**Kick-off: commercial floor cleaning robot**

Our dealers want a compact robot that sweeps, vacuums and scrubs hard indoor floors in one pass. Their customers are shops, clinics and schools, where large machines don't fit and staff have little time. We plan 2,000 a year.

**Cleaning**
- Scrub at least 400 mm wide and sweep at least 500 mm wide, at 0.7 m/s or more.
- Carry 8 L of clean and 8 L of dirty water. Suction: 20 kPa.
- Run 3.5 hours on a charge at an average draw of 260 W.

**Getting about**
- Drive through a 750 mm clear doorway, up 6 degree ramps and over 8 mm sills.
- See obstacles over at least 180 degrees ahead, and stop at stairs.
- One press must stop all drives. The machine must then stay put on a ramp.

**Size and handling**
- Fit a storage bay 700 mm wide, 700 mm deep and 800 mm high. Weigh no more than 65 kg dry.
- Staff must be able to push it by hand, gripping it 850 to 1,050 mm over the floor. The grip must take 150 N downward wherever it can be set.
- Enclosure IP33.

**Dock**

It must mate with our present dock, rear first. All heights are over the floor:
- two charging contacts, 44 mm apart about the centreline, 76 mm high, up to 15 A
- clean water inlet on the centreline, 630 mm high
- drain 60 mm to the robot's right, 276 mm high

**Service**

Staff empty water and dirt every day without tools. Dealers' technicians change battery, wheels and wear parts with ordinary hand tools.

**Our side**

We build cleaning machines with a small assembly team that works with hand tools. At this volume we can't keep dedicated press tools busy.

---

## What the floor and the hand ask

The worst mass is 55 kg dry plus 16 L, when the clean tank is refilled before the dirty one is emptied: 71 kg. I take ramps at 7 degrees to keep a margin. The slope then pulls with 71 × 9.81 × sin 7° = 85 N, or 3.5 N m at each of two 165 mm wheels. At 20 kPa, the long side of the dirty tank carries 0.296 × 0.192 m × 20 kPa = 1.1 kN.

## Front to back: dry dirt, wheels, water

Side brushes feed a sweep roller. The drive wheels follow, then the scrub roller and the squeegee, so the drive tyres stay off the wet strip while it drives forward.

| Choice | Taken | Rejected | Why |
|---|---|---|---|
| Drive | Hub motors | Geared motors inboard | Only 29 mm lie between wheel bracket and the 200 mm wide battery |
| Scrubbing | 60 mm roller, 440 long | Two discs | Discs of about 220 mm don't fit the 82 mm between tyre and squeegee; the 71 mm hood does |
| Tanks | Clean above dirty | Both on one shelf | Two 175 mm deep tanks leave 61 of 411 mm, and the blower alone is 100 mm |
| Suction | One 250 W blower and a flap valve | Two blowers | Another 250 W cuts the run to 922 Wh / 510 W = 1.8 h |

The lidar looks out of a slot between skirt and body, 216 to 252 mm over the floor. The deck behind it is rounded to leave about 220 degrees of view. Line laser sensors behind the corner windows, and two infrared ones at the tail, look for stairs.

## Keeping both tyres loaded

Rigid wheels between front and rear casters would hang free at the foot of a ramp. Each wheel therefore sits on a trailing arm with 17 mm of droop and 6 mm of bump. A coil spring over the axle gives 5.2 N/mm × 32.1 mm = 167 N. With 31 N of motor weight, a tyre carries 198 N on the flat.

The pivot is 68 mm ahead of the axle and 45 mm over the floor. Braking therefore takes 45/68 = 0.66 of its force off the tyre's load, and driving adds as much.

The motors give 5 N m rated and 12 N m peak, against 3.5 N m on the ramp. Their spring-applied brakes hold 8 N m. At 93 rpm the robot does 0.81 m/s.

With the tools raised, the casters share what is left, 697 − 396 = 301 N. The front one is rated for 60 kg and each rear one for 25 kg.

## Three tools that ride the floor

Each tool hangs on two 10 mm rods in ball bushes and has its own self-locking 150 N actuator. The tools rise 28 mm. The actuators travel 35 mm, so their pins end inside slots with 19 mm of travel and the tools float 7 mm down and 12 mm up.

| Axis | Needs | Has |
|---|---|---|
| Scrub lift, the most loaded | about 30 N weight + 49 N springs | 150 N |
| Scrub roller | 60 N × 0.03 m × friction | 0.25 × 40/12 × 0.95 = 0.79 N m, enough up to a friction of 0.44 |
| Sweep roller | brushing drag, to be measured | 0.79 N m at 900 rpm |
| Side brushes | brushing drag, to be measured | 0.35 N m at 150 rpm |

Two 608 bearings carry the driven end of each roller and one the idle end. The squeegee is 464 mm long, 12 mm a side more than the scrub roller.

## Water and air

Dry dirt that the air doesn't lift falls into a tray ahead of the sweep roller. Dust goes to a filtered box on the right. Dirty water rises into the rear tank, where a level probe and a float ball protect the blower. Ribs in that tank and flutes in the dust box stiffen their walls against suction.

The pump gives 200 mL/min, so the clean tank's 7.7 L lasts 38 minutes and the robot returns to the dock several times per charge.

## The handle

A 25 mm tube folds round the front and swings 150 degrees to a bar height of about 920 mm behind the machine. Two toothed locks hold it every 30 degrees. The worst locked position is 30 degrees up, where the lever is 397 mm: 150 N × 0.397 m = 59.5 N m, and the tube's own weight adds about 1.5 N m. The locks' weakest part is the hexagon in the die-cast hub, for their steel teeth carry only about 190 N each. I allow 80 N/mm² at the hexagon's corners, half of what the casting yields at, falling to nothing at the middle of each face. A hexagon 13 mm long would hold 6 × 80 N/mm² × 13 mm × (3.8 mm)² / 3 = 30 N m, and two of them just miss these 61. The hub is therefore 40 mm wide and its hexagon 17 mm long, so that the two locks hold 2 × 30 × 17/13 = 78 N m.

## What each family is made of

At 2,000 a year moulds pay for the skins, while the frame has to come from flat sheet without dies.

| Pieces | Material | Process | What it asks of the shape |
|---|---|---|---|
| Chassis, shelves, posts, brackets | Steel S235, 3.04 and 2.28 mm; uprights S355 | Laser, fold, powder coat | Inner bends of one gauge |
| Wheel arms | S235 plate, 15.88 mm | Laser, reamed, slit | One flat profile |
| Skirt, shells, top deck, lid | PC-ABS, mostly 3 to 4 mm | Injection moulded | Draft; slides for side openings |
| Visor, windows, light ring | PC | Injection moulded | Draft |
| Water tanks; dust box | PP; ABS | Injection moulded | Walls widen to the rim |
| Roller hoods, squeegee channel | Aluminium 6063-T6 | Extruded, sawn, drilled | Constant section with grooves for lips and blades |
| Roller end plates | Stainless 304 | Laser | Flat; lower edge is a skid |
| Handle tube; hubs | 6063-T6; A380 | Bent; die cast | One bend radius; cored pockets |
| Rear blade and sweep lips; front blade | NBR | Extruded; compression moulded | Bead along the top |
| Port seals, outlet cuffs | EPDM | Compression moulded | Lips that spring off the mould |

Motors, actuators, casters, battery, blower, pump, valves, sensors, screen and computer are bought.

## Power, cables and hoses

The battery holds 25.6 V × 36 Ah = 922 Wh. A 40 A breaker feeds the fused power board. The stop button's two contacts each hold a relay, one for the wheels and one for the tools. The wheel driver needs both, so either contact sets the brakes. The computer stays on.

Most cables pass the steel sheets in grommets and sealed glands. Each suction hose leaves its tool level through an elbow and rises in one wide bow, so that it bends gently over the lift's stroke.

## Building and opening it

Assembly runs upward:
1. Wheel brackets, arms and motors go onto the chassis.
2. The three tools are built on the bench and hung in; casters follow.
3. Skirt, lower shelf, blower, posts and boards go on.
4. Upper shelf, head, handle hubs, clean tank and top deck follow.
5. Front shell, handle, dirty tank, dust box and rear covers close it. The battery and then the side brushes come last, from below.

Staff reach the dirty tank by two thumb screws and a magnet-held rear shell. The dust box pulls out by hand. The sweep tray comes out behind the skirt door, after two thumb screws. The battery drops out on its tray after four screws. The scrub roller and squeegee blades need the tail cover off, which takes a hex key for two screws and freeing its sensors' leads.

## Check against the brief

| Target | Verdict |
|---|---|
| Scrub 400, sweep 500 mm | Met: 440 and 560 |
| 0.7 m/s | Met: 0.81 |
| 8 L + 8 L | Missed: 7.7 L clean and 7.6 L dirty at the full probes; both tanks need about 6% more plan area, and the room for it has to be worked out |
| 20 kPa | Blower rated for it; tank walls to be tested |
| 3.5 h at 260 W | Met only with a new battery, run flat: 922/260 = 3.5 h, with no reserve for ageing; a larger battery is needed, and its place has to be found |
| 750 mm doorway | Met: 560 wide; turning on the spot takes about 855 mm |
| 6 degree ramp | Torque met; grip to be tested, as spring force falls to about 62 N at full droop |
| 8 mm sill | Open, tools raised: driving presses the tyres down through their arms until they carry all 697 N, so a standing start takes 348 N × 35 mm = 12 N m, all of the peak, and good grip. The 32 mm rear casters need a pull of 1.7 times their load. Run-up, stronger motors and larger casters have to be worked out, then tested |
| 180 degree view; stairs | View met: about 220; stair stop open: the front sensors look 109 mm / tan 35° = 156 mm out, but 41.5° to the side, so only 117 mm ahead, while the brakes' full 194 N takes 120 mm plus the reaction, and a friction of 0.72. Speed and sensor reach must be matched, then tested |
| Stop and hold | Stop met: one press opens both drive relays. Brakes met: 8 N m against 3.5; facing downhill the tyres need a friction of 42/170 = 0.25, so wet grip is to be tested |
| 700 × 700 × 800 mm bay | Met: 560 × 628 × 698, handle folded |
| 65 kg | Met: 55 |
| Push by hand, grip 850 to 1,050 mm high | Met: about 920; a push mode on the screen, or a lever on each brake, frees the wheels |
| 150 N on grip | Met by the estimate, 78 N m against 61; to be tested |
| IP33 | To be tested |
| Dock positions, 15 A | Positions met: contacts 44 mm apart and 76 high, inlet 630, drain 60 to the right and 276 high. 15 A isn't shown: the charging fuse is itself rated 15 A, so a larger one must be chosen with the leads |
| Emptying without tools | Met: only thumb screws, magnets, clips and a plug |
| Assembly with hand tools | Missed for clinch nuts, press fits and the clean tank's weld: suppliers must be asked to deliver these joined |
| Service with hand tools | Met, but a wheel's cable ends at the driver under the lower shelf, so changing a wheel means opening the body |

I accept these weak spots, the short run and the missing bumper only until they are cured:
- With blower and both roller motors at full rating, 406 W, the run falls below 2.3 h, so the real draw must be measured before the battery is sized.
- In tight turns the straight squeegee would leave a narrow wet strip, on which someone may slip before the next lane takes it. Before such a turn the robot therefore shuts the water valve, lifts the scrub roller and drives on until the squeegee has dried the floor behind it; whether the soaked roller drips during the turn is to be tested.
- The rear casters run on the freshly dried floor.
- There is no moving bumper, only contact strips inside the skirt's front and the tail cover. At 71 kg and 0.81 m/s that can hurt a child, so a sprung bumper that stops the wheels must go round the front and its corners, clear of lidar and windows. Its travel and safe speeds near people and for backing have to be worked out.

You won't find the bumper, the larger battery or the larger tanks in the model that follows. The bumper must be in place, and the dry turns tested, before the robot goes among people. The larger tanks hold up the order for their moulds.

design.py (build123d, millimetres) builds the pieces and their assembly, and ends with product, the parts list, where each made piece names the folder of its shop programs. Its other words: bodies: what moves as one, the first standing still; joins: how the copies of a body hold; joints: a tree, each at 0 in the pose drawn; stops: copies that meet at the end of a range; couples: gears, screws, belts and cables; rolls: how it runs on the floor; springs: their two ends; cables: drawn only; order: each copy with the way it comes from, and how far; show: about six seconds of the product at work; along: threaded on before the wire is fixed; carries: the load of its use; yearly: how many are made in a year; spec: the ratings, loads, sizes and flows of such a product; drives: what moves each axis. Part 1 of 5:

FILE: design.py
"""Floor cleaning robot. The front is toward -y, the robot's left toward +x."""

import functools
import math

from build123d import *


# Stock
THICK, MEDIUM, THIN = 3.04, 2.28, 1.52  # sheet gauges
ARM_PLATE = 15.88
SKIRT_WALL, WALL, SMALL_WALL = 4, 3.5, 2.5  # the skirt, large and small mouldings
DRAFT = 1
CLEAR = {3: 3.4, 4: 4.5, 5: 5.5, 6: 6.6, 8: 8.4}  # clearance holes
CLINCH = {5: 6.4, 6: 8.7}  # holes for self-clinching nuts
GROMMETS = {20: (15, 25, 2), 30: (24, 37, 2.2), 40: (32, 48, 2.2)}  # by their hole: bore, flange, the flange's thickness
MAGNET_D, MAGNET_H = 12, 3

# Skin. A row is: height, half width, front, back, front radius, rear radius.
SKIRT = ((41, 252.9, -283.6, 288.6, 113, 104), (63, 252.5, -283, 288, 114, 104), (85, 252.1, -282.4, 287.4, 115, 104),
         (107, 251.7, -281.2, 286.2, 116, 105), (129, 251.2, -278.4, 283.2, 118.5, 108.5), (151, 250.4, -272.5, 276.5, 123, 115),
         (173, 249.3, -264.2, 267, 130, 125), (195, 247.8, -255, 256.5, 138, 135.5), (217, 246, -246, 246, 146, 146))
BODY = ((231, 244.9, -244.4, 244.4, 153.2, 153.2), (495, 202.5, -202, 202, 132, 132))
HEAD = ((491, 200.9, -200.9, 200.9, 130, 130), (660, 203.6, -203.6, 203.6, 121, 121))
SKIRT_Z, SKIRT_TOP = 63, 217
BODY_Z, BODY_TOP = 252, 489
LEDGE_BLEND = 1  # at the roots of the rear shell's ledges
REAR_Z, REAR_STEP, REAR_CORNER = (246, 238), (58, 66), 8  # the rear shell reaches lower, in two steps
HEAD_Z, VISOR_Z, HEAD_TOP, TOP_Z = 497, 514, 654, 678
SEAM_LEAN = math.tan(math.radians(0.6))  # draft on the edges of covers
SEAM_Y, SEAM = 11, 0.6  # between front and rear shells, and between visor and head shell
TOE = 0.6  # the body's sides draw in from the seam
TAIL_Y, TAIL_TOP = 100, 198
DOOR_Y, DOOR_TOP = (-156, -20), 178
DOOR_PIVOT, DOOR_ARM_Z, DOOR_SWING = (-240, 0), (105, 135), 89
CATCH_X, CATCH_Y, CATCH_Z, TAIL_CATCH = -242.4, -112, 168, (242.2, 121)
DUST_DOOR_Y, DUST_DOOR_TOP, NOTCH, NOTCH_Z = -108, 460, (16, 44), 352
WINDOW, WINDOW_Z, WINDOW_TURN, WINDOW_CENTRE, WINDOW_REACH, WINDOW_DRAFT = 56, 109, 41.5, (136, -166), 110, 4.5
DROP_OFFSET = 17  # the drop sensor lies in the window's outer half, beside the brush motor
NOSE_Z, NOSE_OUT, SLOT_Z, SLOT = 452, 14, 434, (84, 9)
GRIP_X, GRIP_Y, GRIP_Z = 184, 84, 400
GRIP_SCREW, SHELL_BRACKET_Z = (196, 420), (410, 430)
LATCH_Y, LATCH_Z, LATCH_SCREWS, LATCH_HOLE, LATCH_SEAM = (85, 131), 437, ((96, 451), (96, 473)), (119, 468), 443
POD, POD_BODY, POD_DISC, POD_PITCH = (25, 55), (15, 43), 18, 27
POD_LOW_Z, POD_TURN, POD_CENTRE, POD_VISOR_Z, POD_SIDE = 301, 36, (85, -85), 547, (56, 538)
TAIL_POD, DOCK_CAMERA_Z, DOCK_LENS = (62, 116), 580, 14
CAMERA_Z, BEZEL, LENS = 619, (100, 38), (78, 16)
VENT_Y, VENT_Z, VENT = 60, (617, 626, 635), (36, 4)
CREASE = ((-178, 508), (-150, 530), (-62, 625), (20, 625))  # y, z of the groove beside the handle
WAIST_Z, WAIST_HALF, WAIST_CORNER, WAIST_SCREW_Z = (486, 511), 197, 69.5, 493
WAIST_SCREW_X, WAIST_SCREW_Y = 60, -7
CROWN_CORNER, RING_HALF, TOP_HALF = 82, 206, 187
LID_HALF, LID_Y, LID_PIVOT, LID_SWING = 177.4, -53, (-35, 672.5), 105
LID_EDGE, LID_LUG, LID_PIN = 4.4, 8, 4
FINGER_WIDTH, FINGER_Y, FINGER_Z = 94, (166.5, 181.5), 663  # the notch in the lid, and the well under it
OPENING, STRUT, STRUT_SCREW, STRUT_BOSS = (140, 156), (112, -156), 10, 10
LEDGE_Z = TOP_Z - LID_EDGE - 3
SCREEN, SCREEN_Y = (160, 86), -121
STOP_AT = (128, -125)
DECK_Z, DECK_HALF, DECK_CORNER = 216, 242.6, 100
ISLAND = (208, -152, 231, 120)  # half width, front, back, radius
DECK_SCREWS = [(s * x, y) for s in (1, -1) for x, y in ((47, -228), (65, -231), (215, -156), (231, -40), (231, 63), (215, 156))]
DECK_POSTS = [(s * x, y) for s in (1, -1) for x, y in ((48, -170), (65, -175))]
DECK_HOLE = 5.3  # wide for M4: the mouldings scatter by 1 over the 531 between the furthest screws
LIDAR_Y, LIDAR_SCREW = -200, 26

# Frame
CHASSIS_TOP, CHASSIS_HALF = 209.5, 238
CHASSIS_Z = CHASSIS_TOP - THICK
SHELF_Z, UPPER_Z = 253.2, 484
SHELF_TOP, UPPER_TOP = SHELF_Z + THICK, UPPER_Z + THICK
POSTS, POST_WIDTH, POST_FOOT, POST_HEAD, POST_PITCH = ((110, -118), (170, 50)), 40, 17, 17, 20
POST_BOLTS = [(s * (x + POST_FOOT), y + k * POST_PITCH / 2) for s in (1, -1) for x, y in POSTS for k in (1, -1)]
POST_SCREWS = [(s * (x - POST_HEAD), y + k * POST_PITCH / 2) for s in (1, -1) for x, y in POSTS for k in (1, -1)]
PANEL_Y, PANEL_Z, PANEL_SCREW_Z = -145, (272, 454), (300, 430)
BOARD, BOARD_Z, STANDOFF = (180, 80), (318, 408), 8
BOARD_HOLES = [(x, y) for x in (-85, 0, 85) for y in (-35, 35)]
ANGLE_LEG, ANGLE_HOLE, ANGLE_FOOT, RAIL_SCREW, RAIL_HEIGHT = 46, 26, 15, 10, 24
FRONT_ANGLE, REAR_ANGLE = (150, -196), (172, 184)
SHELL_TAB_X, SHELL_TAB_Y, SHELL_TAB_Z = 18, -193, 470
UPRIGHT_X, UPRIGHT_FOOT, UPRIGHT_HEAD = 162, [(175.5, y) for y in (-48, 22, 86)], [(172, 4), (172, 66)]
HARNESS_HOLES = [(-45, -122, 40), (5, -122, 40)]
SWITCH_HOLE, WATER_HOLE, OVERFLOW_HOLE, TANK_SOCKET, WHEEL_CABLE_Y = (177, 86, 20), (177, 140, 20), (116, -3, 20), (-177, 120, 16.2), 38
SHELF_HOLES = [*HARNESS_HOLES, SWITCH_HOLE, WATER_HOLE, OVERFLOW_HOLE]
HEAD_HOLES = [(-50, -134, 30), (50, -134, 30)]
BATTERY_SOCKET, SOCKET_BODY, SOCKET_SCREWS = (0, -12), (36, 18), [(s * 25, -12) for s in (1, -1)]
CHASSIS_HOLES = [*HARNESS_HOLES, OVERFLOW_HOLE, (-164, 162, 30), (160, 176, 20), (-117, WHEEL_CABLE_Y, 20), (117, WHEEL_CABLE_Y, 20), (148, -75, 20),
                 (-55, 192, 20)]

# Running gear
WHEEL_D, WHEEL_W, WHEEL_X, WHEEL_Y = 165, 45, 185, 35
AXLE_Z, AXLE_D = WHEEL_D / 2, 16
ARM_REACH, ARM_HORN, ARM_SWING = 68, 50, (-13.5, 5)  # 17 of droop: the foot of a 7 degree ramp takes 14 to 16
PIVOT_Y, PIVOT_Z = WHEEL_Y - ARM_REACH, 45  # low, so that braking takes only 0.66 of its force off the tyre's load
ARM_RISE, JAW_HALF, JAW_END, PINCH_SCREW, SLIT = AXLE_Z - PIVOT_Z, 17, 26, 16, 2  # the axle's split clamp
CRADLE_X, CRADLE_Z, CRADLE_Y, CRADLE_LEDGE = 132, 28, (PIVOT_Y - 14, 117), (106, 10)
ARM_X, PIVOT_D, PIVOT_LENGTH = CRADLE_X + 5, 14, 22.4
SPRING_X, TIE_Z, TIE_SCREW = ARM_X + ARM_PLATE / 2, (PIVOT_Z - 14, 92), (PIVOT_Y + 4, 83)
ARM_SPRING = dict(wire=2.5, outer=20, active_coils=14, free_length=103, fitted_length=CHASSIS_Z - THICK - AXLE_Z - ARM_HORN)  # 167 N
CRADLE_SCREWS = [(s * 150, y) for s in (1, -1) for y in (-14, 72, 104)]
TRAY_SCREWS = [(s * 115, y) for s in (1, -1) for y in (22, 105)]
BATTERY, BATTERY_Y, BATTERY_SCREWS = (200, 158, 168), 38, (160, 110)
CASTER_Y, CASTER_TRAIL, CASTER_D, CASTER_W, CASTER_TOP = -214, 32, 60, 44, 84
LEADER_Y, LEADER_Z, LEADER_D = 22, 25, 44
CASTER_SCREWS, CASTER_BRACKET_SCREWS = (46, 46), [(s * 95, y) for s in (1, -1) for y in (-212, -193)]
REAR_CASTER, REAR_TRAIL, REAR_D, REAR_TOP = (78, 258), 12, 32, 50
TAIL_HALF, TAIL_FLOOR_Y, TAIL_SCREWS = 103, 234, [(s * 87, y) for s in (1, -1) for y in (168, 214)]
TAIL_HOLE_Z, TAIL_HOLE_X, CONTACT_X = 76, 56, 22
CLIFF_AT, CLIFF_TILT, STRIP, STRIP_Z = (262, 76), 30, (180, 14, 1.5), 99  # rear drop sensors and contact strips

# Tools
LIFT, ROLLER_D = 28, 60
STROKE, FLOAT = 35, 19  # the actuators run on after the tools are down, so that these ride in their links' slots, 7 down and 12 up
LINK_HALF, LINK_SCREW, LINK_PIN, LINK_PIN_Z = 19, 11, 5, FLOAT + 9
ROLLER_Z = LIFT + ROLLER_D / 2
SWEEP_Y, SCRUB_Y, SQUEEGEE_Y = -85, 162, 214
SWEEP_LENGTH, SCRUB_LENGTH, SQUEEGEE_LENGTH = 340, 440, 464
PAD, PAD_WALL, END_GAP = 39, 4.5, 2  # the hoods' top over the roller's axis
PAD_Z = ROLLER_Z + PAD
HOOD_PORTS, LIP_AT = ((-26, 28), (26, 28)), (32.85, -15)
PORCH_FRONT, PORCH_ROOF, PORCH_FLOOR, PORCH_WALL, KERB = -62, 28, -22, 2, -10  # the sweep hood's suction duct, which holds the tray
RAMP_AT, RAMP_TURN, SKID = (-31.5, -17), 32, -26  # the front lip's bead and lean, and the end plates' lower edge
TRAY_WALL, TRAY_TOP = 1.5, 8
SWEEP_SPIGOT, SQUEEGEE_SPIGOT = (95, SWEEP_Y - 46, ROLLER_Z + PORCH_ROOF), (-85, SQUEEGEE_Y, PAD_Z)
LIFTS = ((SWEEP_Y, 90), (SCRUB_Y, 125), (SQUEEGEE_Y, 125))  # y, and x of the guide rods
ROD_D, ROD_LENGTH, BUSH_LENGTH, BUSH_SCREW, ACTUATOR_SCREW = 10, 138, 55, 14.5, 25
ROD_SPRING = dict(outer=13, fitted_length=CHASSIS_Z - BUSH_LENGTH - PAD_Z)  # on the guide rods
SCRUB_SPRING = dict(wire=1.1, active_coils=22, free_length=126, **ROD_SPRING)  # with the deck's weight, 60 N on the floor: more would lift the rear casters
SQUEEGEE_SPRING = dict(wire=0.8, active_coils=14, free_length=114, **ROD_SPRING)  # with its weight, 20 N on the floor
TEETH, BELT_TEETH, BELT_PITCH, BELT_SPAN = (12, 40), 75, 3, 72.26  # the belt's length gives the span
MOTOR_SCREW, BELT_SETTING, BOSS_SCREW, BOSS_D, BOSS_THREAD = 18, 3, 14.5, 36, 9.5
COVER_SCREWS, COVER_R = ((-22, 48), (22, 48)), 23
BRUSH_AT, BRUSH_R, TUFTS = (180, -238, LIFT), 100, 30
BRUSH_TILT, BRUSH_LOW = 3, 35  # a brush leans toward its front, so many degrees outboard: at work the tufts are bent 6 there, and are clear behind
BRUSH_BEND, BRUSH_ARM_X, BRUSH_MOTOR_SCREWS = 84, 131, [(s * 9, y) for s in (1, -1) for y in (-6, 27)]  # the arm's bend lies so far from the brush
BRUSH_SEAT = (PAD_Z - BRUSH_AT[2]) * math.cos(math.radians(BRUSH_TILT)) - BRUSH_BEND * math.sin(math.radians(BRUSH_TILT))
BRUSH_HUB = 36  # the tufts' roots over their tips
BLADE, BLADE_LENGTH, BLADE_Y, BEAD, BEAD_Z, JAW_Z = 2.5, SQUEEGEE_LENGTH - 0.2, 10, 4.5, 49, 44
DUCT_TOP, DUCT_ROOF, CAP_SCREW_Z = 60, 3, 66  # the squeegee's air runs low and fast
ELBOWS = ((1.5 * PORCH_WALL, 42), (PAD_Z - DUCT_TOP, 36))  # the spigots' tails, and the heights of their knees
ELBOW_TURNS, ELBOW_REACH, SPIGOT_R = (205, 35), 28, 12.3  # their outlets' headings from x, length and radius
DRIP_Y, DRIP_X, DRIP_INLET = 14, range(-175, 176, 50), 160

# Water and air
DRY_PORT, WET_PORT, PORT_D, SEAL_HOLE = (-68, -43), (75, 121), 20, 32
HOSE_D, HOSE_SLOTS = 27, ((DRY_PORT[0], -50, 44), (WET_PORT[0] + 1, 130, 48))  # x, y and length of the chassis's slots
CLEAN_TANK, CLEAN_Y, CLEAN_OUTLET, FILL_Z, INLET_END = (296, 206, 155), 68, (96, -17), 630, 20
TRAY_FRONT, TRAY_RIM = -60, 7  # the clean tank's top is a tray, which reaches under the gap at the lid's hinge
WASTE_TANK, WASTE_Y, DRAIN_X, DRAIN_Z = (296, 175, 192), 99.5, -60, 276
TANK_WALL, TANK_R, TANK_RIM, RUNNER = 3, 45, 4, 3
WASTE_PLAY, STOP_RAIL_X, TANK_GRIP = 1.8, 56, (16, 80)
PROBE_HOLE, PROBE_Z, CLEAN_PROBE_Z = 10, 432, (503, FILL_Z)  # waste tank full; clean tank nearly empty, and full
FLOAT_AT, FLOAT_SEAT, BALL_D, CAGE_DEPTH = (65, 38), 22, 32, 50
WASTE_FLOOR, WASTE_RIBS, RIB_DEPTH = 4, (-32, 32), 18  # for the blower's 20 kPa with the hose blocked
DRAIN_END, DRAIN_THREAD, DRAIN_PITCH = 196, 20.955, 1.814  # G1/2
GASKET, GASKET_GAP, KEEPER_X = 3, 2, 75
BIN_Z = SHELF_TOP + RUNNER
DUST_BOX, DUST_AT, DUST_OUTLET_Z = (195, 80, 188), (-92.5, DRY_PORT[1]), 418
DUST_RISER, DUST_CATCH_X, DUST_RAIL_X = 100, 6.5, -75
FLUTES, FLUTE, FLUTE_DEPTH, FLUTE_END = (-48, 0, 48), (26, 18), 8.5, 13  # with the hose blocked, 20 kPa bows the sides by 1 and stresses them to 9 MPa
FLUTE_BLEND = 7  # at their tops; the draft leaves half a wall of it inside, at the floor
OUTLET_D, CUFF_GAP = 24, 2.5
BLOWER_AT, BLOWER_EAR, BUFFER = (65, -55), 58, 15
BLOWER_EARS = [(BLOWER_AT[0] + BLOWER_EAR * math.cos(math.radians(a)), BLOWER_AT[1] + BLOWER_EAR * math.sin(math.radians(a))) for a in (30, 130, 260)]
WET_OUTLET_Z, AIR_VALVE_SCREWS = 468, ((0, -38), (-37, -6))
PUMP_AT, VALVE_AT, BREAKER_AT, DRIVER_AT, COMPUTER_AT = (190, -52), (195, 4), (204, 112), (0, 56), (0, -83)

# Handle
HUB_AT, HUB_X, HUB_D, HUB_W, BUTTON_D = (138, 609), 205, 48, 40, 30
COLLAR_D, COLLAR_BLEND = 57, 5
TUBE_D, TUBE_WALL, TUBE_BEND, TUBE_KNEE, TUBE_BAR = 25, 2.5, 95, -46, (-236, 463)
TUBE_X = HUB_X + HUB_W / 2
SOCKET, CROSS_SCREW, HANDLE_SWING = (23.5, 74), 60, 150
LOCK_TEETH, LOCK_HEX, LOCK_TRAVEL, STOP_PIN_R, BASE_SCREW_R = 12, 13.3, 4, 17, 20  # the two locks hold 78 N m, by the hexagon's length in the hub
BUSH_SEAT, BUTTON_WELL, PLUG_LENGTH = 11, 28, 46
HEX_PLAY, TOOTH, TOOTH_TAPER, PLUNGER_D = 0.06, 3.2, 6, 16  # the teeth are wedges, which the spring seats without play
SLEEVE_D, SLEEVE_SEAT, SLEEVE_BORE, BASE_RECESS = 19.96, 19.9, 16.5, 5.5
LOCK_SPRING = dict(wire=1.1, outer=23, active_coils=2.5, free_length=23, fitted_length=HUB_W - 0.5 - BUTTON_WELL)

UP, DOWN, LEFT, RIGHT, BACK, FRONT = (0, 0, 1), (0, 0, -1), (1, 0, 0), (-1, 0, 0), (0, 1, 0), (0, -1, 0)
SIDES = (1, -1)
CUT = Mode.SUBTRACT


# ---------------------------------------------------------------- features

def box(x0, x1, y0, y1, z0, z1):
    return Solid.make_box(abs(x1 - x0), abs(y1 - y0), abs(z1 - z0), Plane((min(x0, x1), min(y0, y1), min(z0, z1))))


def peg(start, along, d, length, taper=0.0):
    """A cylinder, or a cone that narrows by taper degrees."""
    plane = Plane(origin=start, z_dir=along)
    if taper:
        return Solid.make_cone(d / 2, d / 2 - length * math.tan(math.radians(taper)), length, plane)
    return Solid.make_cylinder(d / 2, length, plane)


def holes(starts, along, d, depth, taper=0.0):
    add([peg(start, along, d, depth, taper) for start in starts], mode=CUT)


def level(spots, z):
    return [(x, y, z) for x, y, *_ in spots]


def corners(width, length, centre=(0, 0)):
    return [(centre[0] + a * width / 2, centre[1] + b * length / 2) for a in SIDES for b in SIDES]


def circle_of(radius, angles):
    return [(radius * math.cos(math.radians(a)), radius * math.sin(math.radians(a))) for a in angles]


def outline(points, plane=Plane.XY):
    """A flat face through (u, v) or (u, v, corner radius)."""
    face = Face(Wire.make_polygon([p[:2] for p in points]))
    for u, v, radius in (p for p in points if len(p) > 2):
        face = face.fillet_2d(radius, [face.vertices().sort_by_distance((u, v, 0))[0]])
    return plane * (face if face.normal_at().Z > 0 else -face)


def rounded(width, length, radius, plane=Plane.XY, centre=(0, 0)):
    with BuildSketch() as sketch:
        with Locations(centre):
            if 2 * radius < min(width, length):
                RectangleRounded(width, length, radius)
            else:
                SlotOverall(max(width, length), min(width, length), rotation=90 * (length > width))
    return plane * sketch.face()


def prism(face, height, taper=0.0):
    with BuildPart() as part:
        extrude(face, height, taper=taper)
    return part.part


def slab(width, length, radius, z0, z1, taper=0.0, centre=(0, 0)):
    """A block with round corners that has its size at z0 and narrows toward z1."""
    plane = Plane((*centre, z0), x_dir=LEFT, z_dir=UP if z1 > z0 else DOWN)
    return prism(rounded(width, length, radius, plane), abs(z1 - z0), taper)


def crowned(solid, radius):
    """The solid with the edges of its top face rounded."""
    return solid.fillet(radius, solid.faces().sort_by(Axis.Z)[-1].edges())


def turned(profile):
    """A body of revolution about z through (radius, z)."""
    with BuildPart() as part:
        revolve(outline(profile, Plane.XZ), Axis.Z)
    return part.part


def folded(points, gauge, plane, start, end):
    """Sheet bent along a middle line in the plane, to an inner radius of one gauge, from start to end across it."""
    with BuildPart() as part:
        with BuildSketch(plane.offset(start)):
            with BuildLine():
                FilletPolyline(*points, radius=1.5 * gauge)
            trace(line_width=gauge)
        extrude(amount=end - start, dir=plane.z_dir)
    return part.part


def hull(rows, inset=0.0, toe=0.0):
    """A solid through rows of the skin, inset all round."""
    sections = []
    for z, half, front, back, r_front, r_back in rows:
        half, front, back, lean = half - inset, front + inset, back - inset, math.tan(math.radians(toe))
        side = [(half - lean * (SEAM_Y - front), front, r_front - inset), *([(half, SEAM_Y)] if toe else []),
                (half - lean * (back - SEAM_Y), back, r_back - inset)]
        sections.append(outline(side + [(-p[0], *p[1:]) for p in side[::-1]], Plane.XY.offset(z)).outer_wire())
    return Solid.make_loft(sections, ruled=len(rows) == 2)


def hoop(section, corner):
    """A section in the plane XZ, carried round a square whose corners turn about (corner, corner)."""
    side = Solid.extrude(Pos(0, -corner) * section, (0, 2 * corner, 0))
    bend = Solid.revolve(Pos(0, corner) * section, 90, Axis((corner, corner, 0), UP))
    first, *rest = [Rot(0, 0, turn) * piece for turn in (0, 90, 180, 270) for piece in (side, bend)]
    return first.fuse(*rest)


def between(solid, z0, z1):
    return solid & box(-400, 400, -400, 400, z0, z1)


def at(origin, along, x_dir=None):
    """The place whose z runs along a direction: a screw's head points that way."""
    return Plane(origin=origin, z_dir=along, x_dir=x_dir).location


def on_skin(solid, start, way):
    """The place where a ray from inside leaves the skin: z is the normal, x is level."""
    point, normal = max(solid.find_intersection_points(Axis(start, way)), key=lambda hit: (hit[0] - Vector(start)).dot(Vector(way)))
    return at(point, normal, Vector(UP).cross(normal))


def heading(side, turn):
    """The level direction so many degrees from the front toward one side."""
    return side * math.sin(math.radians(turn)), -math.cos(math.radians(turn)), 0


ACROSS = Plane(origin=(0, 0, 0), x_dir=LEFT, z_dir=FRONT)  # u is x, v is z, the normal is -y


# ---------------------------------------------------------------- skin

@functools.cache
def skirt_hull(inset=0.0):
    return hull(SKIRT, inset)


@functools.cache
def body_hull(inset=0.0):
    return hull(BODY, inset, TOE)


@functools.cache
def head_hull(inset=0.0):
    return hull(HEAD, inset)


def tail_opening(gap=0.0):
    return prism(outline([(TAIL_Y + gap - 100 * SEAM_LEAN, 20), (340, 20), (340, TAIL_TOP - gap),
                          (TAIL_Y + gap + (TAIL_TOP - 120) * SEAM_LEAN, TAIL_TOP - gap, 12 - gap)], Plane.YZ.offset(-300)), 600)


def door_opening(gap=0.0):
    front, back, top, spread = DOOR_Y[0] + gap, DOOR_Y[1] - 2 * gap - 0.6, DOOR_TOP - gap, (DOOR_TOP - 20) * SEAM_LEAN
    return prism(outline([(front - spread, 20), (back + spread, 20), (back, top, 10), (front, top, 10)], Plane.YZ.offset(-300)), 70)


def window_place(side):
    way = Vector(heading(side, WINDOW_TURN))
    return at(Vector(side * WINDOW_CENTRE[0], WINDOW_CENTRE[1], WINDOW_Z) + way * WINDOW_REACH, way, Vector(UP).cross(way))


def window_opening(side, reach=12):
    """It has the pane's size at the pane's back, and goes on through the wall, which leans in at its top."""
    beyond = 3
    less = beyond * math.tan(math.radians(WINDOW_DRAFT))
    return window_place(side) * slab(WINDOW - 1 - 2 * less, WINDOW - 1 - 2 * less, 9 - less, -4 - beyond, reach, -WINDOW_DRAFT)


def make_skirt():
    with BuildPart() as skirt:
        add(between(skirt_hull(), SKIRT_Z, SKIRT_TOP - 0.2))
        add(crowned(between(skirt_hull(SKIRT_WALL), 50, CHASSIS_TOP), SKIRT_WALL / 2), mode=CUT)
        add(slab(2 * DECK_HALF + 0.6, 2 * DECK_HALF + 0.6, DECK_HALF + 0.3 - DECK_CORNER, DECK_Z - 3, 220, -2), mode=CUT)  # the deck's seat
        add(slab(444, 444, 122, 205, 220, -2), mode=CUT)
        add(slab(76, 72, 4, 205, 220, -2, (0, LIDAR_Y)), mode=CUT)
        holes(level(DECK_SCREWS, DECK_Z), DOWN, DECK_HOLE, DECK_Z - CHASSIS_TOP + 0.5)
        tips = [*DOOR_BRACKET_SCREWS, *[(s * (LIFTS[2][1] + BUSH_SCREW), SQUEEGEE_Y) for s in SIDES], *[place.position for place in angle_screws()[KEEPER + 1:]]]
        holes(level(tips, DECK_Z), DOWN, 7, DECK_Z - CHASSIS_TOP + 0.5)  # room for screws that come up through the chassis
        add([tail_opening(), door_opening(), window_opening(1), window_opening(-1)], mode=CUT)
    return skirt.part


@functools.cache
def tail_place(x):
    return on_skin(skirt_hull(), (x, 0, TAIL_HOLE_Z), BACK)


@functools.cache
def tail_pod_places():
    return [on_skin(skirt_hull(), (s * TAIL_POD[0], 0, TAIL_POD[1]), BACK) * Rot(0, 0, 90) for s in SIDES]


def make_tail_cover():
    with BuildPart() as cover:
        add(between(skirt_hull(), SKIRT_Z, TAIL_TOP + 5))
        add(skirt_hull(WALL), mode=CUT)
        add(tail_opening(1), mode=Mode.INTERSECT)
        add([slab(8, 15, 1, TAIL_TOP - 1, CATCH_Z - 6.5, 0.6, (s * (TAIL_CATCH[0] + MAGNET_H + 3.76), TAIL_CATCH[1])) & skirt_hull(WALL / 2)
             for s in SIDES])  # pads for the magnets that hold its two wings
        for x, d in ((TAIL_HOLE_X, CLEAR[4]), (CONTACT_X, 19)):  # screws and charging contacts
            holes([tail_place(side * x).position + Vector(0, 2, 0) for side in SIDES], FRONT, d, 8)
        add([pod_opening(place, BACK) for place in tail_pod_places()], mode=CUT)
    return cover.part


DOOR_PAD_X, DOOR_ARM_H = -245.5, DOOR_ARM_Z[1] - DOOR_ARM_Z[0] - 0.3


def make_skirt_door():
    with BuildPart() as door:
        add(between(skirt_hull(), SKIRT_Z, DOOR_TOP + 5))
        add(skirt_hull(WALL), mode=CUT)
        add(door_opening(1), mode=Mode.INTERSECT)
        inside = Plane.YZ.offset(-250.5)
        with BuildPart(mode=Mode.PRIVATE) as ribs:  # rib grid, hinge pad and magnet seat
            for y in (-100, -75, -50):
                extrude(rounded(2, 76, 0.5, inside, (y, 115)), 6, taper=DRAFT)
            for z in (80, 115, 150):
                extrude(rounded(56, 2, 0.5, inside, (-75, z)), 6, taper=DRAFT)
            extrude(rounded(21, 34, 2, inside, (-34.5, sum(DOOR_ARM_Z) / 2)), DOOR_PAD_X + 250.5, taper=DRAFT)
            add(peg((-248, CATCH_Y, CATCH_Z), LEFT, MAGNET_D + 4, 248 + CATCH_X, DRAFT))
            add(skirt_hull(WALL / 2), mode=Mode.INTERSECT)
        add(ribs.part)
        holes([(CATCH_X, CATCH_Y, CATCH_Z)], RIGHT, MAGNET_D + 0.2, MAGNET_H)
    return door.part


def door_arm_section():
    pad = DOOR_PAD_X - DOOR_PIVOT[0]
    with BuildSketch() as section:
        add(outline([(0, 0), (pad, -20), (pad, -40), (40, -40), (40, -40 * math.tan(math.radians(15)))]))
        Circle(25.5, mode=CUT)
        add(Rot(0, 0, -15) * outline([(0, -2), (40, -2), (40, 2), (0, 2)]))
        Circle(29.5, mode=Mode.INTERSECT)
        add(outline([(pad, -44), (pad + 2, -44), (pad + 4.5, -27), (pad, -26)]))
        Circle(6)
        fillet(section.vertices().filter_by_position(Axis.X, -2, 30), 1.5)
    return section.face()


def make_door_arm():
    """The curved hinge arm, about its pivot.."""
    with BuildPart() as arm:
        extrude(door_arm_section(), DOOR_ARM_H)
        holes([(0, 0, 0)], UP, 6.1, DOOR_ARM_H)
    return arm.part


def make_corner_window():
    with BuildPart() as pane:
        add(slab(WINDOW - 1.05, WINDOW - 1.05, 9, -4, 9, -WINDOW_DRAFT))
        add(window_place(1).inverse() * skirt_hull(0.6), mode=Mode.INTERSECT)
        add(slab(WINDOW - 5, WINDOW - 5, 6.5, -1.6, 10, -3), mode=CUT)
    return pane.part


def island(inset, z0, z1):
    half, front, back, radius = ISLAND
    return slab(2 * (half - inset), back - front - 2 * inset, radius - inset, z0, z1, 2, (0, (front + back) / 2))


def make_slot_deck():
    roof = SHELF_Z - 1
    with BuildPart() as deck:
        add(slab(2 * DECK_HALF, 2 * DECK_HALF, DECK_HALF - DECK_CORNER, DECK_Z - 3, DECK_Z))
        add(crowned(island(0, DECK_Z - 1, roof), 4))  # hides hoses and posts, and leaves the lidar 220 degrees
        add(crowned(island(3, DECK_Z - 4, roof - 3), 1.5), mode=CUT)
        for z, radius in ((DECK_Z, 1.5), (DECK_Z - 3, 4)):
            fillet(deck.faces().filter_by_position(Axis.Z, z - 0.1, z + 0.1).filter_by(Plane.XY)[0].inner_wires()[0].edges(), radius)
        add([peg(p, DOWN, 9, DECK_Z - 3 - CHASSIS_TOP, 2) for p in level(DECK_POSTS, DECK_Z - 3)])
        add(slab(76, 72, 4, DECK_Z - 4, DECK_Z + 1, -2, (0, LIDAR_Y)), mode=CUT)
        holes(level(DECK_SCREWS + DECK_POSTS, DECK_Z + 1), DOWN, DECK_HOLE, 9)
        for x, y, d in [*[(x, y, GROMMETS[d][1] + 1) for x, y, d in SHELF_HOLES[2:]], (*TANK_SOCKET[:2], 26),
                        *[(x, y, 15) for x, y in POST_BOLTS], (*BLOWER_AT, 47),
                        (*DRY_PORT, 41), (*WET_PORT, 41), *[(x, y, 10) for x, y, *_ in (*BLOWER_EARS, angle_screws()[KEEPER].position)]]:
            holes([(x, y, roof + 0.5)], DOWN, d, 4)
        (left, y, d), (right, *_) = HARNESS_HOLES
        add(slab(right - left + d + 9, d + 9, d, roof + 0.5, roof - 3.5, 0, ((left + right) / 2, y)), mode=CUT)
    return deck.part


def nose(inset=0.0):
    """The bulge under the handle, which holds the floor camera."""
    place = on_skin(body_hull(), (0, 0, NOSE_Z), FRONT)
    steps = ((-20, 286, 148, 55), (NOSE_OUT, 116, 17, 8))
    return Solid.make_loft([(place * rounded(width - 2 * inset, height - 1.2 * inset, radius - 0.6 * inset,
                                             Plane.XY.offset(out - 0.7 * inset - 0.3 * inset * (out > 0)))).outer_wire()
                                             for out, width, height, radius in steps], ruled=True)


@functools.cache
def pod_places():
    low = [on_skin(body_hull(), (0, 0, POD_LOW_Z), FRONT),
           *[on_skin(body_hull(), (s * POD_CENTRE[0], POD_CENTRE[1], POD_LOW_Z), heading(s, POD_TURN)) for s in SIDES]]
    sides = [on_skin(head_hull(), (0, *POD_SIDE), (s, 0, 0)) * Rot(0, 0, 90) for s in SIDES]
    return [*low, *sides, on_skin(head_hull(), (0, 0, POD_VISOR_Z), FRONT)]


def pod_opening(place, way=FRONT, reach=12):
    """A flat, bevelled seat for the pod's rim, and the hole for its body in the line of draw."""
    flat = Plane(place).x_dir
    hole = at((place * Pos(0, 0, -2)).position, way, flat - Vector(way) * flat.dot(Vector(way))) * slab(POD_BODY[0] + 1.5, POD_BODY[1] + 3, 20, -12,
            reach, -DRAFT)
    return place * slab(POD[0] + 0.3, POD[1] + 0.3, 20, -0.8, 0.6, -40) + hole


def slot_opening(reach=30):
    return prism(rounded(*SLOT, 9, ACROSS.offset(205), (0, SLOT_Z)), reach, -DRAFT)


def dust_opening():
    return prism(outline([(DUST_DOOR_Y, 240), (SEAM_Y + 5, 240), (SEAM_Y + 5, DUST_DOOR_TOP), (DUST_DOOR_Y, DUST_DOOR_TOP, 10)],
                         Plane.YZ.offset(-260)), 80)


def shell_bosses():
    """Where the front shell's screws bear: two on the upper shelf's tabs, two on angles."""
    return [(s * x, y, z) for x, y, z in ((SHELL_TAB_X, SHELL_TAB_Y, SHELL_TAB_Z), (*FRONT_ANGLE, SHELF_TOP + ANGLE_HOLE)) for s in SIDES]


def make_front_shell():
    with BuildPart() as shell:
        add([body_hull(), nose()])
        add([body_hull(WALL), nose(WALL)], mode=CUT)
        add(box(-300, 300, -300, SEAM_Y - SEAM / 2, BODY_Z, BODY_TOP), mode=Mode.INTERSECT)
        with BuildPart(mode=Mode.PRIVATE) as bosses:
            add([peg(p, FRONT, 7.5, 40, -0.5) for p in shell_bosses()])
            add(body_hull(WALL / 2) + nose(WALL / 2), mode=Mode.INTERSECT)
        add(bosses.part)
        add([peg(p, FRONT, 2.9, 40, 0.5) & (body_hull(WALL - 0.4) + nose(WALL - 0.4)) for p in shell_bosses()], mode=CUT)  # cored to the wall
        add([slot_opening(), dust_opening(), *map(pod_opening, pod_places()[:3])], mode=CUT)
    return shell.part


def finger_notch():
    """Half in the dust door and half in the rear shell, with 30 of free room behind: a finger hooks the door's edge."""
    return prism(rounded(*NOTCH, 7, Plane.YZ.offset(-260), (SEAM_Y, NOTCH_Z)), 60)


def make_dust_door():
    front, back, top = DUST_DOOR_Y + 0.8, SEAM_Y - SEAM / 2, DUST_DOOR_TOP - 0.8
    with BuildPart() as door:
        add(body_hull())
        add(body_hull(WALL), mode=CUT)
        extrude(outline([(front, BODY_Z, 8), (back, BODY_Z), (back, top), (front, top, 10)], Plane.YZ.offset(-260)), 80, mode=Mode.INTERSECT)
        with BuildPart(mode=Mode.PRIVATE) as ribs:  # they reach to the dust box
            for y in (DUST_AT[1] - 18, DUST_AT[1] + 18):
                extrude(rounded(2, 70, 0.5, Plane(origin=(-180, y, 395), x_dir=BACK, z_dir=RIGHT)), 50, taper=-0.5)
            add(body_hull(WALL / 2), mode=Mode.INTERSECT)
            add(Pos(*DUST_AT, BIN_Z) * tub(*DUST_BOX, 12), mode=CUT)
        add(ribs.part)
        add(finger_notch(), mode=CUT)
    return door.part


def grip(side, grow=0.0):
    """The hand's recess at one rear corner."""
    near, far = [[(side * (GRIP_X - grow - lean), GRIP_Z - grow - lean, 6 + grow), (side * 260, GRIP_Z - grow - lean), (side * 260, 500),
                  (side * (GRIP_X - grow - lean), 500)] for lean in (0, 2)]
    recess = Solid.make_loft([outline(near, ACROSS.offset(grow - GRIP_Y)).outer_wire(), outline(far, ACROSS.offset(grow - GRIP_Y - 120)).outer_wire()],
                             ruled=True)
    rim = recess.faces().sort_by(Axis.Y)[0].edges().filter_by(lambda edge: abs(edge.center().X) < 250 and edge.center().Z < 490)
    return recess.fillet(WALL / 2 + grow, rim)


def rear_room():
    """The inside of the rear shell, round where the grips' walls meet its own."""
    with BuildPart() as room:
        add(body_hull(WALL))
        add([grip(s, WALL) for s in SIDES], mode=CUT)
        seams = room.edges().filter_by(lambda edge: edge.center().Y > GRIP_Y - 2 * WALL and GRIP_Z - 3 * WALL < edge.center().Z < BODY_TOP)
        fillet(seams.filter_by(lambda edge: all(shape.distance_to(edge @ 0.5) < 0.01 for shape in (body_hull(WALL).shell(), grip(1, WALL) + grip(-1, WALL)))),
               WALL / 2)
    return room.part


def magnet_seats():
    return [(s * REAR_ANGLE[0], REAR_ANGLE[1], SHELF_TOP + ANGLE_HOLE) for s in SIDES]


def rear_reliefs():
    """Room for the upper shelf and the waist ring, the step in the lower edge, the round upper corners and the finger's notch."""
    across, front, corner = Plane.YZ.offset(-300), SEAM_Y + SEAM / 2, REAR_CORNER
    step = prism(outline([(0, 225), (REAR_STEP[1], 225), (REAR_STEP[1], REAR_Z[1]), (REAR_STEP[0], REAR_Z[0]), (0, REAR_Z[0] + 0.6)], across), 600)
    upper = box(-300, 300, 0, front + corner, BODY_TOP - corner, 495) - peg((-300, front + corner, BODY_TOP - corner), LEFT, 2 * corner, 600)
    # The grips' walls end 1.5 and more under the upper shelf, and fall 3 degrees toward the front
    slope = prism(outline([(GRIP_Y - 9, UPPER_Z - 5), (GRIP_Y + 56, UPPER_Z - 1.5), (GRIP_Y + 56, 495), (GRIP_Y - 9, 495)], across), 600)
    waist = slab(2 * WAIST_HALF + 0.6, 2 * WAIST_HALF + 0.6, WAIST_HALF + 0.3 - WAIST_CORNER, UPPER_Z - 6, 495) & slope
    return [step, waist, upper, finger_notch()]


def rear_shell_moulding():
    with BuildPart() as shell:
        add(body_hull())
        add([grip(s) for s in SIDES], mode=CUT)
        add(rear_room(), mode=CUT)
        add(box(-300, 300, SEAM_Y + SEAM / 2, 300, REAR_Z[1], BODY_TOP), mode=Mode.INTERSECT)
        add(rear_reliefs(), mode=CUT)
        with BuildPart(mode=Mode.PRIVATE) as inside:  # magnet seats, and ledges that rest on the shelf
            add([peg(p, BACK, MAGNET_D + 4.4, 40, -0.5) for p in magnet_seats()])
            for side in SIDES:
                extrude(outline([(62, SHELF_TOP), (150, SHELF_TOP), (150, SHELF_TOP + 2.6), (62, SHELF_TOP + 1.6)], Plane.YZ.offset(side * 230)), 14,
                        dir=(side, 0, 0))
            extrude(outline([(226, SHELF_TOP + 8 * SEAM_LEAN), (244, SHELF_TOP - 10 * SEAM_LEAN), (244, SHELF_TOP + 2.2), (226, SHELF_TOP + 1.8)],
                            Plane.YZ), 110, both=True)
            add(body_hull(WALL / 2), mode=Mode.INTERSECT)
        add(inside.part)
        fillet(shell.edges().filter_by(lambda edge: SHELF_TOP - 1 < edge.center().Z < SHELF_TOP + 3 and edge.length > 5
                                       and all(body_hull(WALL).shell().distance_to(edge @ t) < 0.01 for t in (0, 0.5, 1))
                                       and abs((edge @ 0).Z - (edge @ 1).Z) < 1), LEDGE_BLEND)
        holes(magnet_seats(), BACK, MAGNET_D + 0.2, MAGNET_H)
        add([peg(p, BACK, MAGNET_D - 0.8, 40, 0.7) & body_hull(WALL - 0.3) for p in magnet_seats()], mode=CUT)
        holes([(DRAIN_X, 225, DRAIN_Z)], BACK, 22, 20, -DRAFT)  # the dock's drain
        holes([(s * GRIP_SCREW[0], GRIP_Y - WALL, GRIP_SCREW[1]) for s in SIDES], BACK, 5, WALL)  # thumb screws hold the grips to the frame
    return shell.part


def make_rear_shell():
    with BuildPart() as shell:
        add(rear_shell_moulding())
        for side in SIDES:
            holes([(side * (GRIP_X + 2), y, z) for y, z in LATCH_SCREWS], (-side, 0, 0), CLEAR[3], 7)
    return shell.part


LATCH_FOOT = GRIP_X - 0.2


def make_left_latch_plate():
    """The fingers' hold over the grip's recess."""
    with BuildPart() as plate:
        add(body_hull())
        add(body_hull(3), mode=CUT)
        add(box(150, 260, *LATCH_Y, LATCH_Z, BODY_TOP - 1), mode=Mode.INTERSECT)
        add([peg((LATCH_FOOT, y, z), LEFT, 8.6, 30, -DRAFT) & body_hull(1.5) for y, z in LATCH_SCREWS])
        holes([(LATCH_FOOT + 2.5, y, z) for y, z in LATCH_SCREWS], LEFT, 5.8, 30, -DRAFT)
        holes([(LATCH_FOOT - 1, y, z) for y, z in LATCH_SCREWS], LEFT, 3.2, 5)
        holes([(LATCH_FOOT, *LATCH_HOLE)], LEFT, 2.5, 30)
        add(box(150, 260, 0, 200, LATCH_SEAM - 0.4, LATCH_SEAM + 0.4) - body_hull(0.5), mode=CUT)
    return plate.part


def make_right_latch_plate():
    with BuildPart() as plate:
        add(mirror(make_left_latch_plate(), Plane.YZ, mode=Mode.PRIVATE))
    return plate.part


def waist_screws():
    """Each screw's place on the waist ring, and the way its head points."""
    return [*[((s * WAIST_SCREW_X, k * WAIST_HALF, WAIST_SCREW_Z), (0, k, 0)) for k in (-1, 1) for s in SIDES],
            *[((s * WAIST_HALF, WAIST_SCREW_Y, WAIST_SCREW_Z), (s, 0, 0)) for s in SIDES]]


def make_waist_ring():
    low, high = WAIST_Z
    lean = lambda z: WAIST_HALF - (z - WAIST_SCREW_Z) * math.tan(math.radians(0.6))
    with BuildPart() as ring:
        add(hoop(outline([(lean(low), low), (lean(high), high), (lean(high) - WALL, high), (lean(low) - WALL, low)], Plane.XZ), WAIST_CORNER))
        for point, way in waist_screws():
            holes([Vector(point) + Vector(way)], -Vector(way), CLEAR[3], 6)
    return ring.part


def visor_opening(gap=0.0):
    return prism(outline([(-300, VISOR_Z), (SEAM_Y - gap - 0.7, VISOR_Z), (SEAM_Y - gap - 0.7 + (700 - VISOR_Z) * SEAM_LEAN, 700), (-300, 700)],
                         Plane.YZ.offset(-300)), 600)


def head_openings(side, reach=215):
    """The vents and the hub's hole on one side."""
    plane = Plane(origin=(side * 190, 0, 0), x_dir=(0, side, 0), z_dir=(side, 0, 0))
    vents = [prism(rounded(*VENT, 2, plane, (side * VENT_Y, z)), reach - 190, -DRAFT) for z in VENT_Z]
    return [*vents, peg((side * 150, *HUB_AT), (side, 0, 0), HUB_D + 3.6, reach - 150, -DRAFT)]

@functools.cache
def collar(side):
    """The head shell flows out round a handle's hub."""
    end, (y, z) = HUB_X - 1.5, HUB_AT
    with BuildPart() as part:
        add(head_hull() & box(side * 120, side * 220, y - 45, y + 45, z - 45, z + 45))
        add(peg((side * end, y, z), (-side, 0, 0), COLLAR_D, 50, -DRAFT))
        radius = lambda edge: math.hypot((edge @ 0.5).Y - y, (edge @ 0.5).Z - z)
        fillet([edge for edge in part.edges() if edge.geom_type == GeomType.BSPLINE and radius(edge) < COLLAR_D / 2 + 2], COLLAR_BLEND)
    return part.part


def dock_camera_place():
    return on_skin(head_hull(WALL), (0, 0, DOCK_CAMERA_Z), BACK)


def make_head_shell():
    under = WAIST_Z[1]
    with BuildPart() as shell:
        add(between(head_hull(), HEAD_Z, HEAD_TOP))
        add([collar(s) for s in SIDES])
        add(between(head_hull(WALL), VISOR_Z, 700), mode=CUT)
        add(visor_opening(), mode=CUT)
        add(slab(2 * WAIST_HALF + 0.4, 2 * WAIST_HALF + 0.4, WAIST_HALF + 0.2 - WAIST_CORNER, under, HEAD_Z - 1, -DRAFT), mode=CUT)  # sits over the waist ring
        add(between(head_hull(WALL + 0.2), VISOR_Z - 1, VISOR_Z + 3) & box(-300, 300, -300, SEAM_Y - 5, 500, 600))  # lip behind the visor
        add(between(head_hull(7), 500, 530), mode=CUT)
        add([*head_openings(1), *head_openings(-1), *map(pod_opening, pod_places()[3:5], (LEFT, RIGHT))], mode=CUT)
        holes([(0, 190, FILL_Z)], BACK, 18, 20)  # the dock's filling nozzle
        holes([(0, 190, DOCK_CAMERA_Z)], BACK, DOCK_LENS, 20)
    return shell.part


@functools.cache
def camera_place():
    return on_skin(head_hull(), (0, 0, CAMERA_Z), FRONT)


def camera_opening(reach=3):
    return camera_place() * slab(*BEZEL, 20, -6, reach)


def crease(side, reach=215):
    """The shallow groove that follows the handle."""
    with BuildPart() as groove:
        with BuildSketch(Plane.YZ.offset(side * 120)):
            with BuildLine():
                FilletPolyline(*CREASE, radius=30)
            trace(line_width=20)
        extrude(amount=reach - 120, dir=(side, 0, 0))
        add(head_hull(1.4), mode=CUT)
    return groove.part


def make_visor():
    with BuildPart() as visor:
        add(between(head_hull(), VISOR_Z, HEAD_TOP))
        add(head_hull(WALL), mode=CUT)
        add(visor_opening(SEAM), mode=Mode.INTERSECT)
        add([crease(1), crease(-1), camera_opening(), pod_opening(pod_places()[5])], mode=CUT)
    return visor.part


def make_camera_bezel():
    width, height = BEZEL
    with BuildPart() as bezel:
        add(slab(width + 8, height + 8, 30, -WALL - 2, -WALL))  # flange, taped behind the visor
        add(slab(width - 0.2, height - 0.2, 20, -WALL, 0, DRAFT))
        add(slab(width - 2, height - 2, 20, -WALL - 2, -9, 20))
        add(slab(width - 4, height - 4, 20, 0.5, -7, 20), mode=CUT)
        add(slab(*LENS, 10, -10, -6), mode=CUT)
    return bezel.part


def make_crown():
    """Caps visor and head shell, and carries the lamps and the light ring."""
    z = HEAD_TOP
    with BuildPart() as crown:
        add(hoop(outline([(186, z), (196.8, z), (196.9, z - 3), (199.3, z - 3), (199.4, z), (204, z), (204.1, z - 3), (RING_HALF + 0.2, z - 3),
                          (RING_HALF, z + 3), (186.1, z + 3)], Plane.XZ), CROWN_CORNER))
    return crown.part


def gate_pockets():
    """Under the light ring's inner rim, for the stub of the top deck's gate."""
    return [Rot(0, 0, turn) * slab(13, 8, 1, TOP_Z - 7, TOP_Z - 1.3, 5, (0, TOP_HALF - 2.4)) for turn in (0, 90, 180, 270)]


def make_light_ring():
    z, top = HEAD_TOP + 3, TOP_Z - 3
    with BuildSketch(Plane.XZ) as section:
        with BuildLine():
            ThreePointArc((RING_HALF, z), (200.5, 671), (TOP_HALF + 0.3, TOP_Z - 0.5))
            Polyline((TOP_HALF + 0.3, TOP_Z - 0.5), (TOP_HALF + 0.2, top), (184, top), (184.1, top - 2.8), (190, top - 2.8))
            ThreePointArc((190, top - 2.8), (199, 666.5), (RING_HALF - WALL, z))
            Line((RING_HALF - WALL, z), (RING_HALF, z))
        make_face()
    with BuildPart() as ring:
        add(hoop(section.sketch.face(), CROWN_CORNER))
        add(gate_pockets(), mode=CUT)
    return ring.part


def lid_shape(grow, z0, z1, taper=0.0):
    half, radius = LID_HALF + grow, LID_HALF + grow - CROWN_CORNER
    return prism(outline([(half, LID_Y - 2 * grow), (half, half, radius), (-half, half, radius), (-half, LID_Y - 2 * grow)], Plane.XY.offset(z0)),
                 z1 - z0, taper)


def hinge_lug(x0, x1):
    y, z = LID_PIVOT
    return prism(outline([(y - 7.2, TOP_Z - 3), (y + 7.2, TOP_Z - 3), (y + 6.5, z - 6.5, 5), (y - 6.5, z - 6.5, 5)], Plane.YZ.offset(min(x0, x1))),
                 abs(x1 - x0))


def lid_stop(reach):
    """y and z of the open lid's underside, so far along its tail from the hinge."""
    turn, drop = math.radians(LID_SWING), LID_PIVOT[1] - TOP_Z + LID_EDGE
    return LID_PIVOT[0] - reach * math.cos(turn) + drop * math.sin(turn), LID_PIVOT[1] - reach * math.sin(turn) - drop * math.cos(turn)


SCREEN_SCREWS = corners(SCREEN[0] + 24, SCREEN[1] - 16, (0, SCREEN_Y))


def finger_well(grow=0.0):
    """Sunk under the lid's notch, and open in front, so that it drains into the tank's tray."""
    front, back = OPENING[1] - 10, FINGER_Y[1] + grow
    return slab(FINGER_WIDTH + 2 * grow, back - front, 3 + grow, TOP_Z + (1, -3)[grow > 0], FINGER_Z - grow, DRAFT, (0, (front + back) / 2))


def strut_screws(reach):
    return [(s * STRUT[0], STRUT[1] + reach) for s in SIDES]


def make_top_deck():
    under = TOP_Z - 3
    with BuildPart() as deck:
        add(slab(2 * TOP_HALF, 2 * TOP_HALF, TOP_HALF - CROWN_CORNER, under, TOP_Z))
        add(lid_shape(4, LEDGE_Z, under, -DRAFT) & box(-200, 200, LID_PIVOT[0] + 11, 200, 600, 700))  # the ledge on which the lid lies
        add(finger_well(2.2))
        add([lid_shape(0.6, LEDGE_Z + 3, TOP_Z + 1, -DRAFT), finger_well()], mode=CUT)
        half, back = OPENING
        extrude(outline([(half, LID_Y), (half, back, 45), (-half, back, 45), (-half, LID_Y)], Plane.XY.offset(FINGER_Z - 5)), 19, mode=CUT)  # over the tank's tray
        add([peg(p, DOWN, 7.5, STRUT_BOSS, 0.5) for p in level(strut_screws(STRUT_SCREW), under)])
        holes(level(strut_screws(STRUT_SCREW), under - STRUT_BOSS), UP, 2.9, STRUT_BOSS + 1.4)
        add([slab(5, 72, 1, under, LID_PIVOT[1] - 8, DRAFT, (s * (LID_HALF + 3.2), LID_PIVOT[0] - 11)) for s in SIDES])  # ribs for the lid's pins
        holes([(-190, *LID_PIVOT)], LEFT, LID_PIN + 0.1, 380)
        add(slab(SCREEN[0] - 2, SCREEN[1] - 2, 1, under - 0.5, TOP_Z + 0.5, -25, (0, SCREEN_Y)), mode=CUT)
        add([peg(p, DOWN, 6.5, 6.5, DRAFT) for p in level(SCREEN_SCREWS, under)])
        holes(level(SCREEN_SCREWS, under - 6.5), UP, 2.3, 8.2)
        holes([(*STOP_AT, TOP_Z + 1)], DOWN, 16.2, 5)
        holes([(s * x, y, LEDGE_Z) for s in SIDES for x, y in UPRIGHT_HEAD], UP, CLEAR[4], 3)
    return deck.part


def make_lid():
    under, edge, rim = TOP_Z - 3, TOP_Z - LID_EDGE, FINGER_Y[0] - 2.4
    band = [(146, LID_Y + 2.4), (146, 20), (160, 60), (160, rim, 80)]  # the inner edge of its rim, which is widest at the hinges
    with BuildPart() as lid:
        add(lid_shape(0, edge, TOP_Z, DRAFT))
        add(prism(outline(band + [(-x, *rest) for x, *rest in band[::-1]], Plane.XY.offset(edge)), under - edge), mode=CUT)
        add([hinge_lug(s * (LID_HALF - LID_LUG), s * LID_HALF) for s in SIDES])
        for side in SIDES:
            holes([(side * LID_HALF, *LID_PIVOT)], (-side, 0, 0), LID_PIN + 0.2, LID_LUG - 1.5)
        add(slab(FINGER_WIDTH, 30, 3, TOP_Z, edge, DRAFT, (0, FINGER_Y[0] + 15)), mode=CUT)  # finger's notch
        for x in (-100, 100):  # ribs
            add(slab(1.8, 150, 0.5, under, under - 5, DRAFT, (x, 55)))
        holes([(s * x, y, edge) for s in SIDES for x, y in UPRIGHT_HEAD], UP, 8.4, 2.5)
    return lid.part


# ---------------------------------------------------------------- frame

DOOR_BRACKET_SCREWS = [(-230, 34), (-216, 34)]
TAIL_GAP = WALL + 0.2
DRIVER_SCREWS, COMPUTER_SCREWS = corners(136, 60, DRIVER_AT), corners(146, 44, COMPUTER_AT)
CAMERA_POST_Y = -168
CAMERA_POST_SCREWS = [(s * 20, CAMERA_POST_Y + 14) for s in SIDES]


def tub_foot(size):
    """Half width and half length of a tank at its floor."""
    return [v / 2 - size[2] * math.tan(math.radians(DRAFT)) for v in size[:2]]


def rail_places():
    """Two rails each for the waste tank and the dust box, the waste tank's front stop, and two rails for the clean tank."""
    (waste, front), dust, clean = tub_foot(WASTE_TANK), tub_foot(DUST_BOX)[1] + 0.8, tub_foot(CLEAN_TANK)[1] + 1.2
    lean = (RAIL_HEIGHT - RUNNER) * math.tan(math.radians(DRAFT))
    return [*[Location((s * (waste + WASTE_PLAY), 112, SHELF_TOP), (0, 0, 90 - 90 * s)) for s in SIDES],
            *[Location((DUST_RAIL_X, DUST_AT[1] + s * dust, SHELF_TOP), (0, 0, 90 * s)) for s in SIDES],
            Location((STOP_RAIL_X, WASTE_Y - front - lean, SHELF_TOP), (0, 0, -90)),
            *[Location((0, CLEAN_Y + s * clean, UPPER_TOP), (0, 0, 90 * s)) for s in SIDES]]


def rail_screws():
    return [tuple((place * Pos(RAIL_SCREW, s * 28, MEDIUM)).position) for place in rail_places() for s in SIDES]


KEEPER = 5


def angle_places():
    """On the shelf: two for the front shell, two for the rear shell's magnets, the dust box's catch and the waste tank's keeper.
    Under the chassis: the catches of the skirt door and of the tail cover's wings."""
    tank_back = WASTE_Y + tub_foot(WASTE_TANK)[1] + (ANGLE_LEG - RUNNER) * math.tan(math.radians(DRAFT))
    return [*[Location((s * FRONT_ANGLE[0], FRONT_ANGLE[1], SHELF_TOP), (0, 0, 90)) for s in SIDES],
            *[Location((s * REAR_ANGLE[0], REAR_ANGLE[1], SHELF_TOP), (0, 0, -90)) for s in SIDES],
            Location((DUST_CATCH_X, DUST_AT[1], SHELF_TOP)), Location((KEEPER_X, tank_back, SHELF_TOP), (0, 0, 90)),
            Location((CATCH_X, CATCH_Y, CHASSIS_Z), (180, 0, 0)),
            *[Location((s * TAIL_CATCH[0], TAIL_CATCH[1], CHASSIS_Z), (180, 0, 90 + 90 * s)) for s in SIDES]]


def angle_screws():
    """Each lies in its angle's slot, by which the catch is set."""
    return [place * Pos(ANGLE_FOOT + (1.5 if k < 4 else 3.5 if k <= KEEPER else 5.5), 0, MEDIUM) for k, place in enumerate(angle_places())]


def unit_screws():
    """The feet of pump, water valve and main switch on the shelf."""
    return [(x + s * dx, y + s * dy) for (x, y), dx, dy in ((PUMP_AT, 22, 0), (VALVE_AT, 17, 0), (BREAKER_AT, 0, 26)) for s in SIDES]


def lift_screws(reach_of):
    return [(x + k * reach, y) for y, rod in LIFTS for x, reach in reach_of(rod) for k in SIDES]


BUSH_SCREWS = lift_screws(lambda rod: [(s * rod, BUSH_SCREW) for s in SIDES])
ACTUATOR_SCREWS = lift_screws(lambda rod: [(0, ACTUATOR_SCREW)])
LIDAR_SCREWS = corners(2 * LIDAR_SCREW, 2 * LIDAR_SCREW, (0, LIDAR_Y))


def make_chassis():
    with BuildPart() as plate:
        add(slab(2 * CHASSIS_HALF, 2 * CHASSIS_HALF, CHASSIS_HALF - DECK_CORNER, 0, THICK))
        for x, y, d in [*CHASSIS_HOLES, (0, LIDAR_Y, 14), (*BLOWER_AT, 32), *[(s * x, y, 12) for y, x in LIFTS for s in (1, 0, -1)]]:
            holes([(x, y, 0)], UP, d, THICK)
        add([slab(38, length, 19, 0, THICK, 0, (x, y)) for x, y, length in HOSE_SLOTS], mode=CUT)
        add(slab(SOCKET_BODY[0] + 1, SOCKET_BODY[1] + 1, 3, 0, THICK, 0, BATTERY_SOCKET), mode=CUT)
        holes(level(CRADLE_SCREWS + TAIL_SCREWS + CASTER_BRACKET_SCREWS, 0), UP, CLEAR[5], THICK)
        holes(level(POST_BOLTS, 0), UP, CLINCH[6], THICK)
        holes([(s * SPRING_X, WHEEL_Y, 0) for s in SIDES], UP, CLEAR[8], THICK)
        holes(level([*DECK_SCREWS, *DECK_POSTS, *BUSH_SCREWS, *ACTUATOR_SCREWS, *DRIVER_SCREWS, *DOOR_BRACKET_SCREWS, *SOCKET_SCREWS,
                     *[p.position for p in angle_screws()[KEEPER + 1:]]], 0), UP, 4, THICK)
        holes(level(LIDAR_SCREWS, 0), UP, 3, THICK)
    return plate.part


def axle_at(swing):
    """y and z of a wheel's axle when its arm has swung so far."""
    axle = Vector(ARM_REACH, ARM_RISE).rotate(Axis.Z, swing)
    return Vector(PIVOT_Y + axle.X, PIVOT_Z + axle.Y)
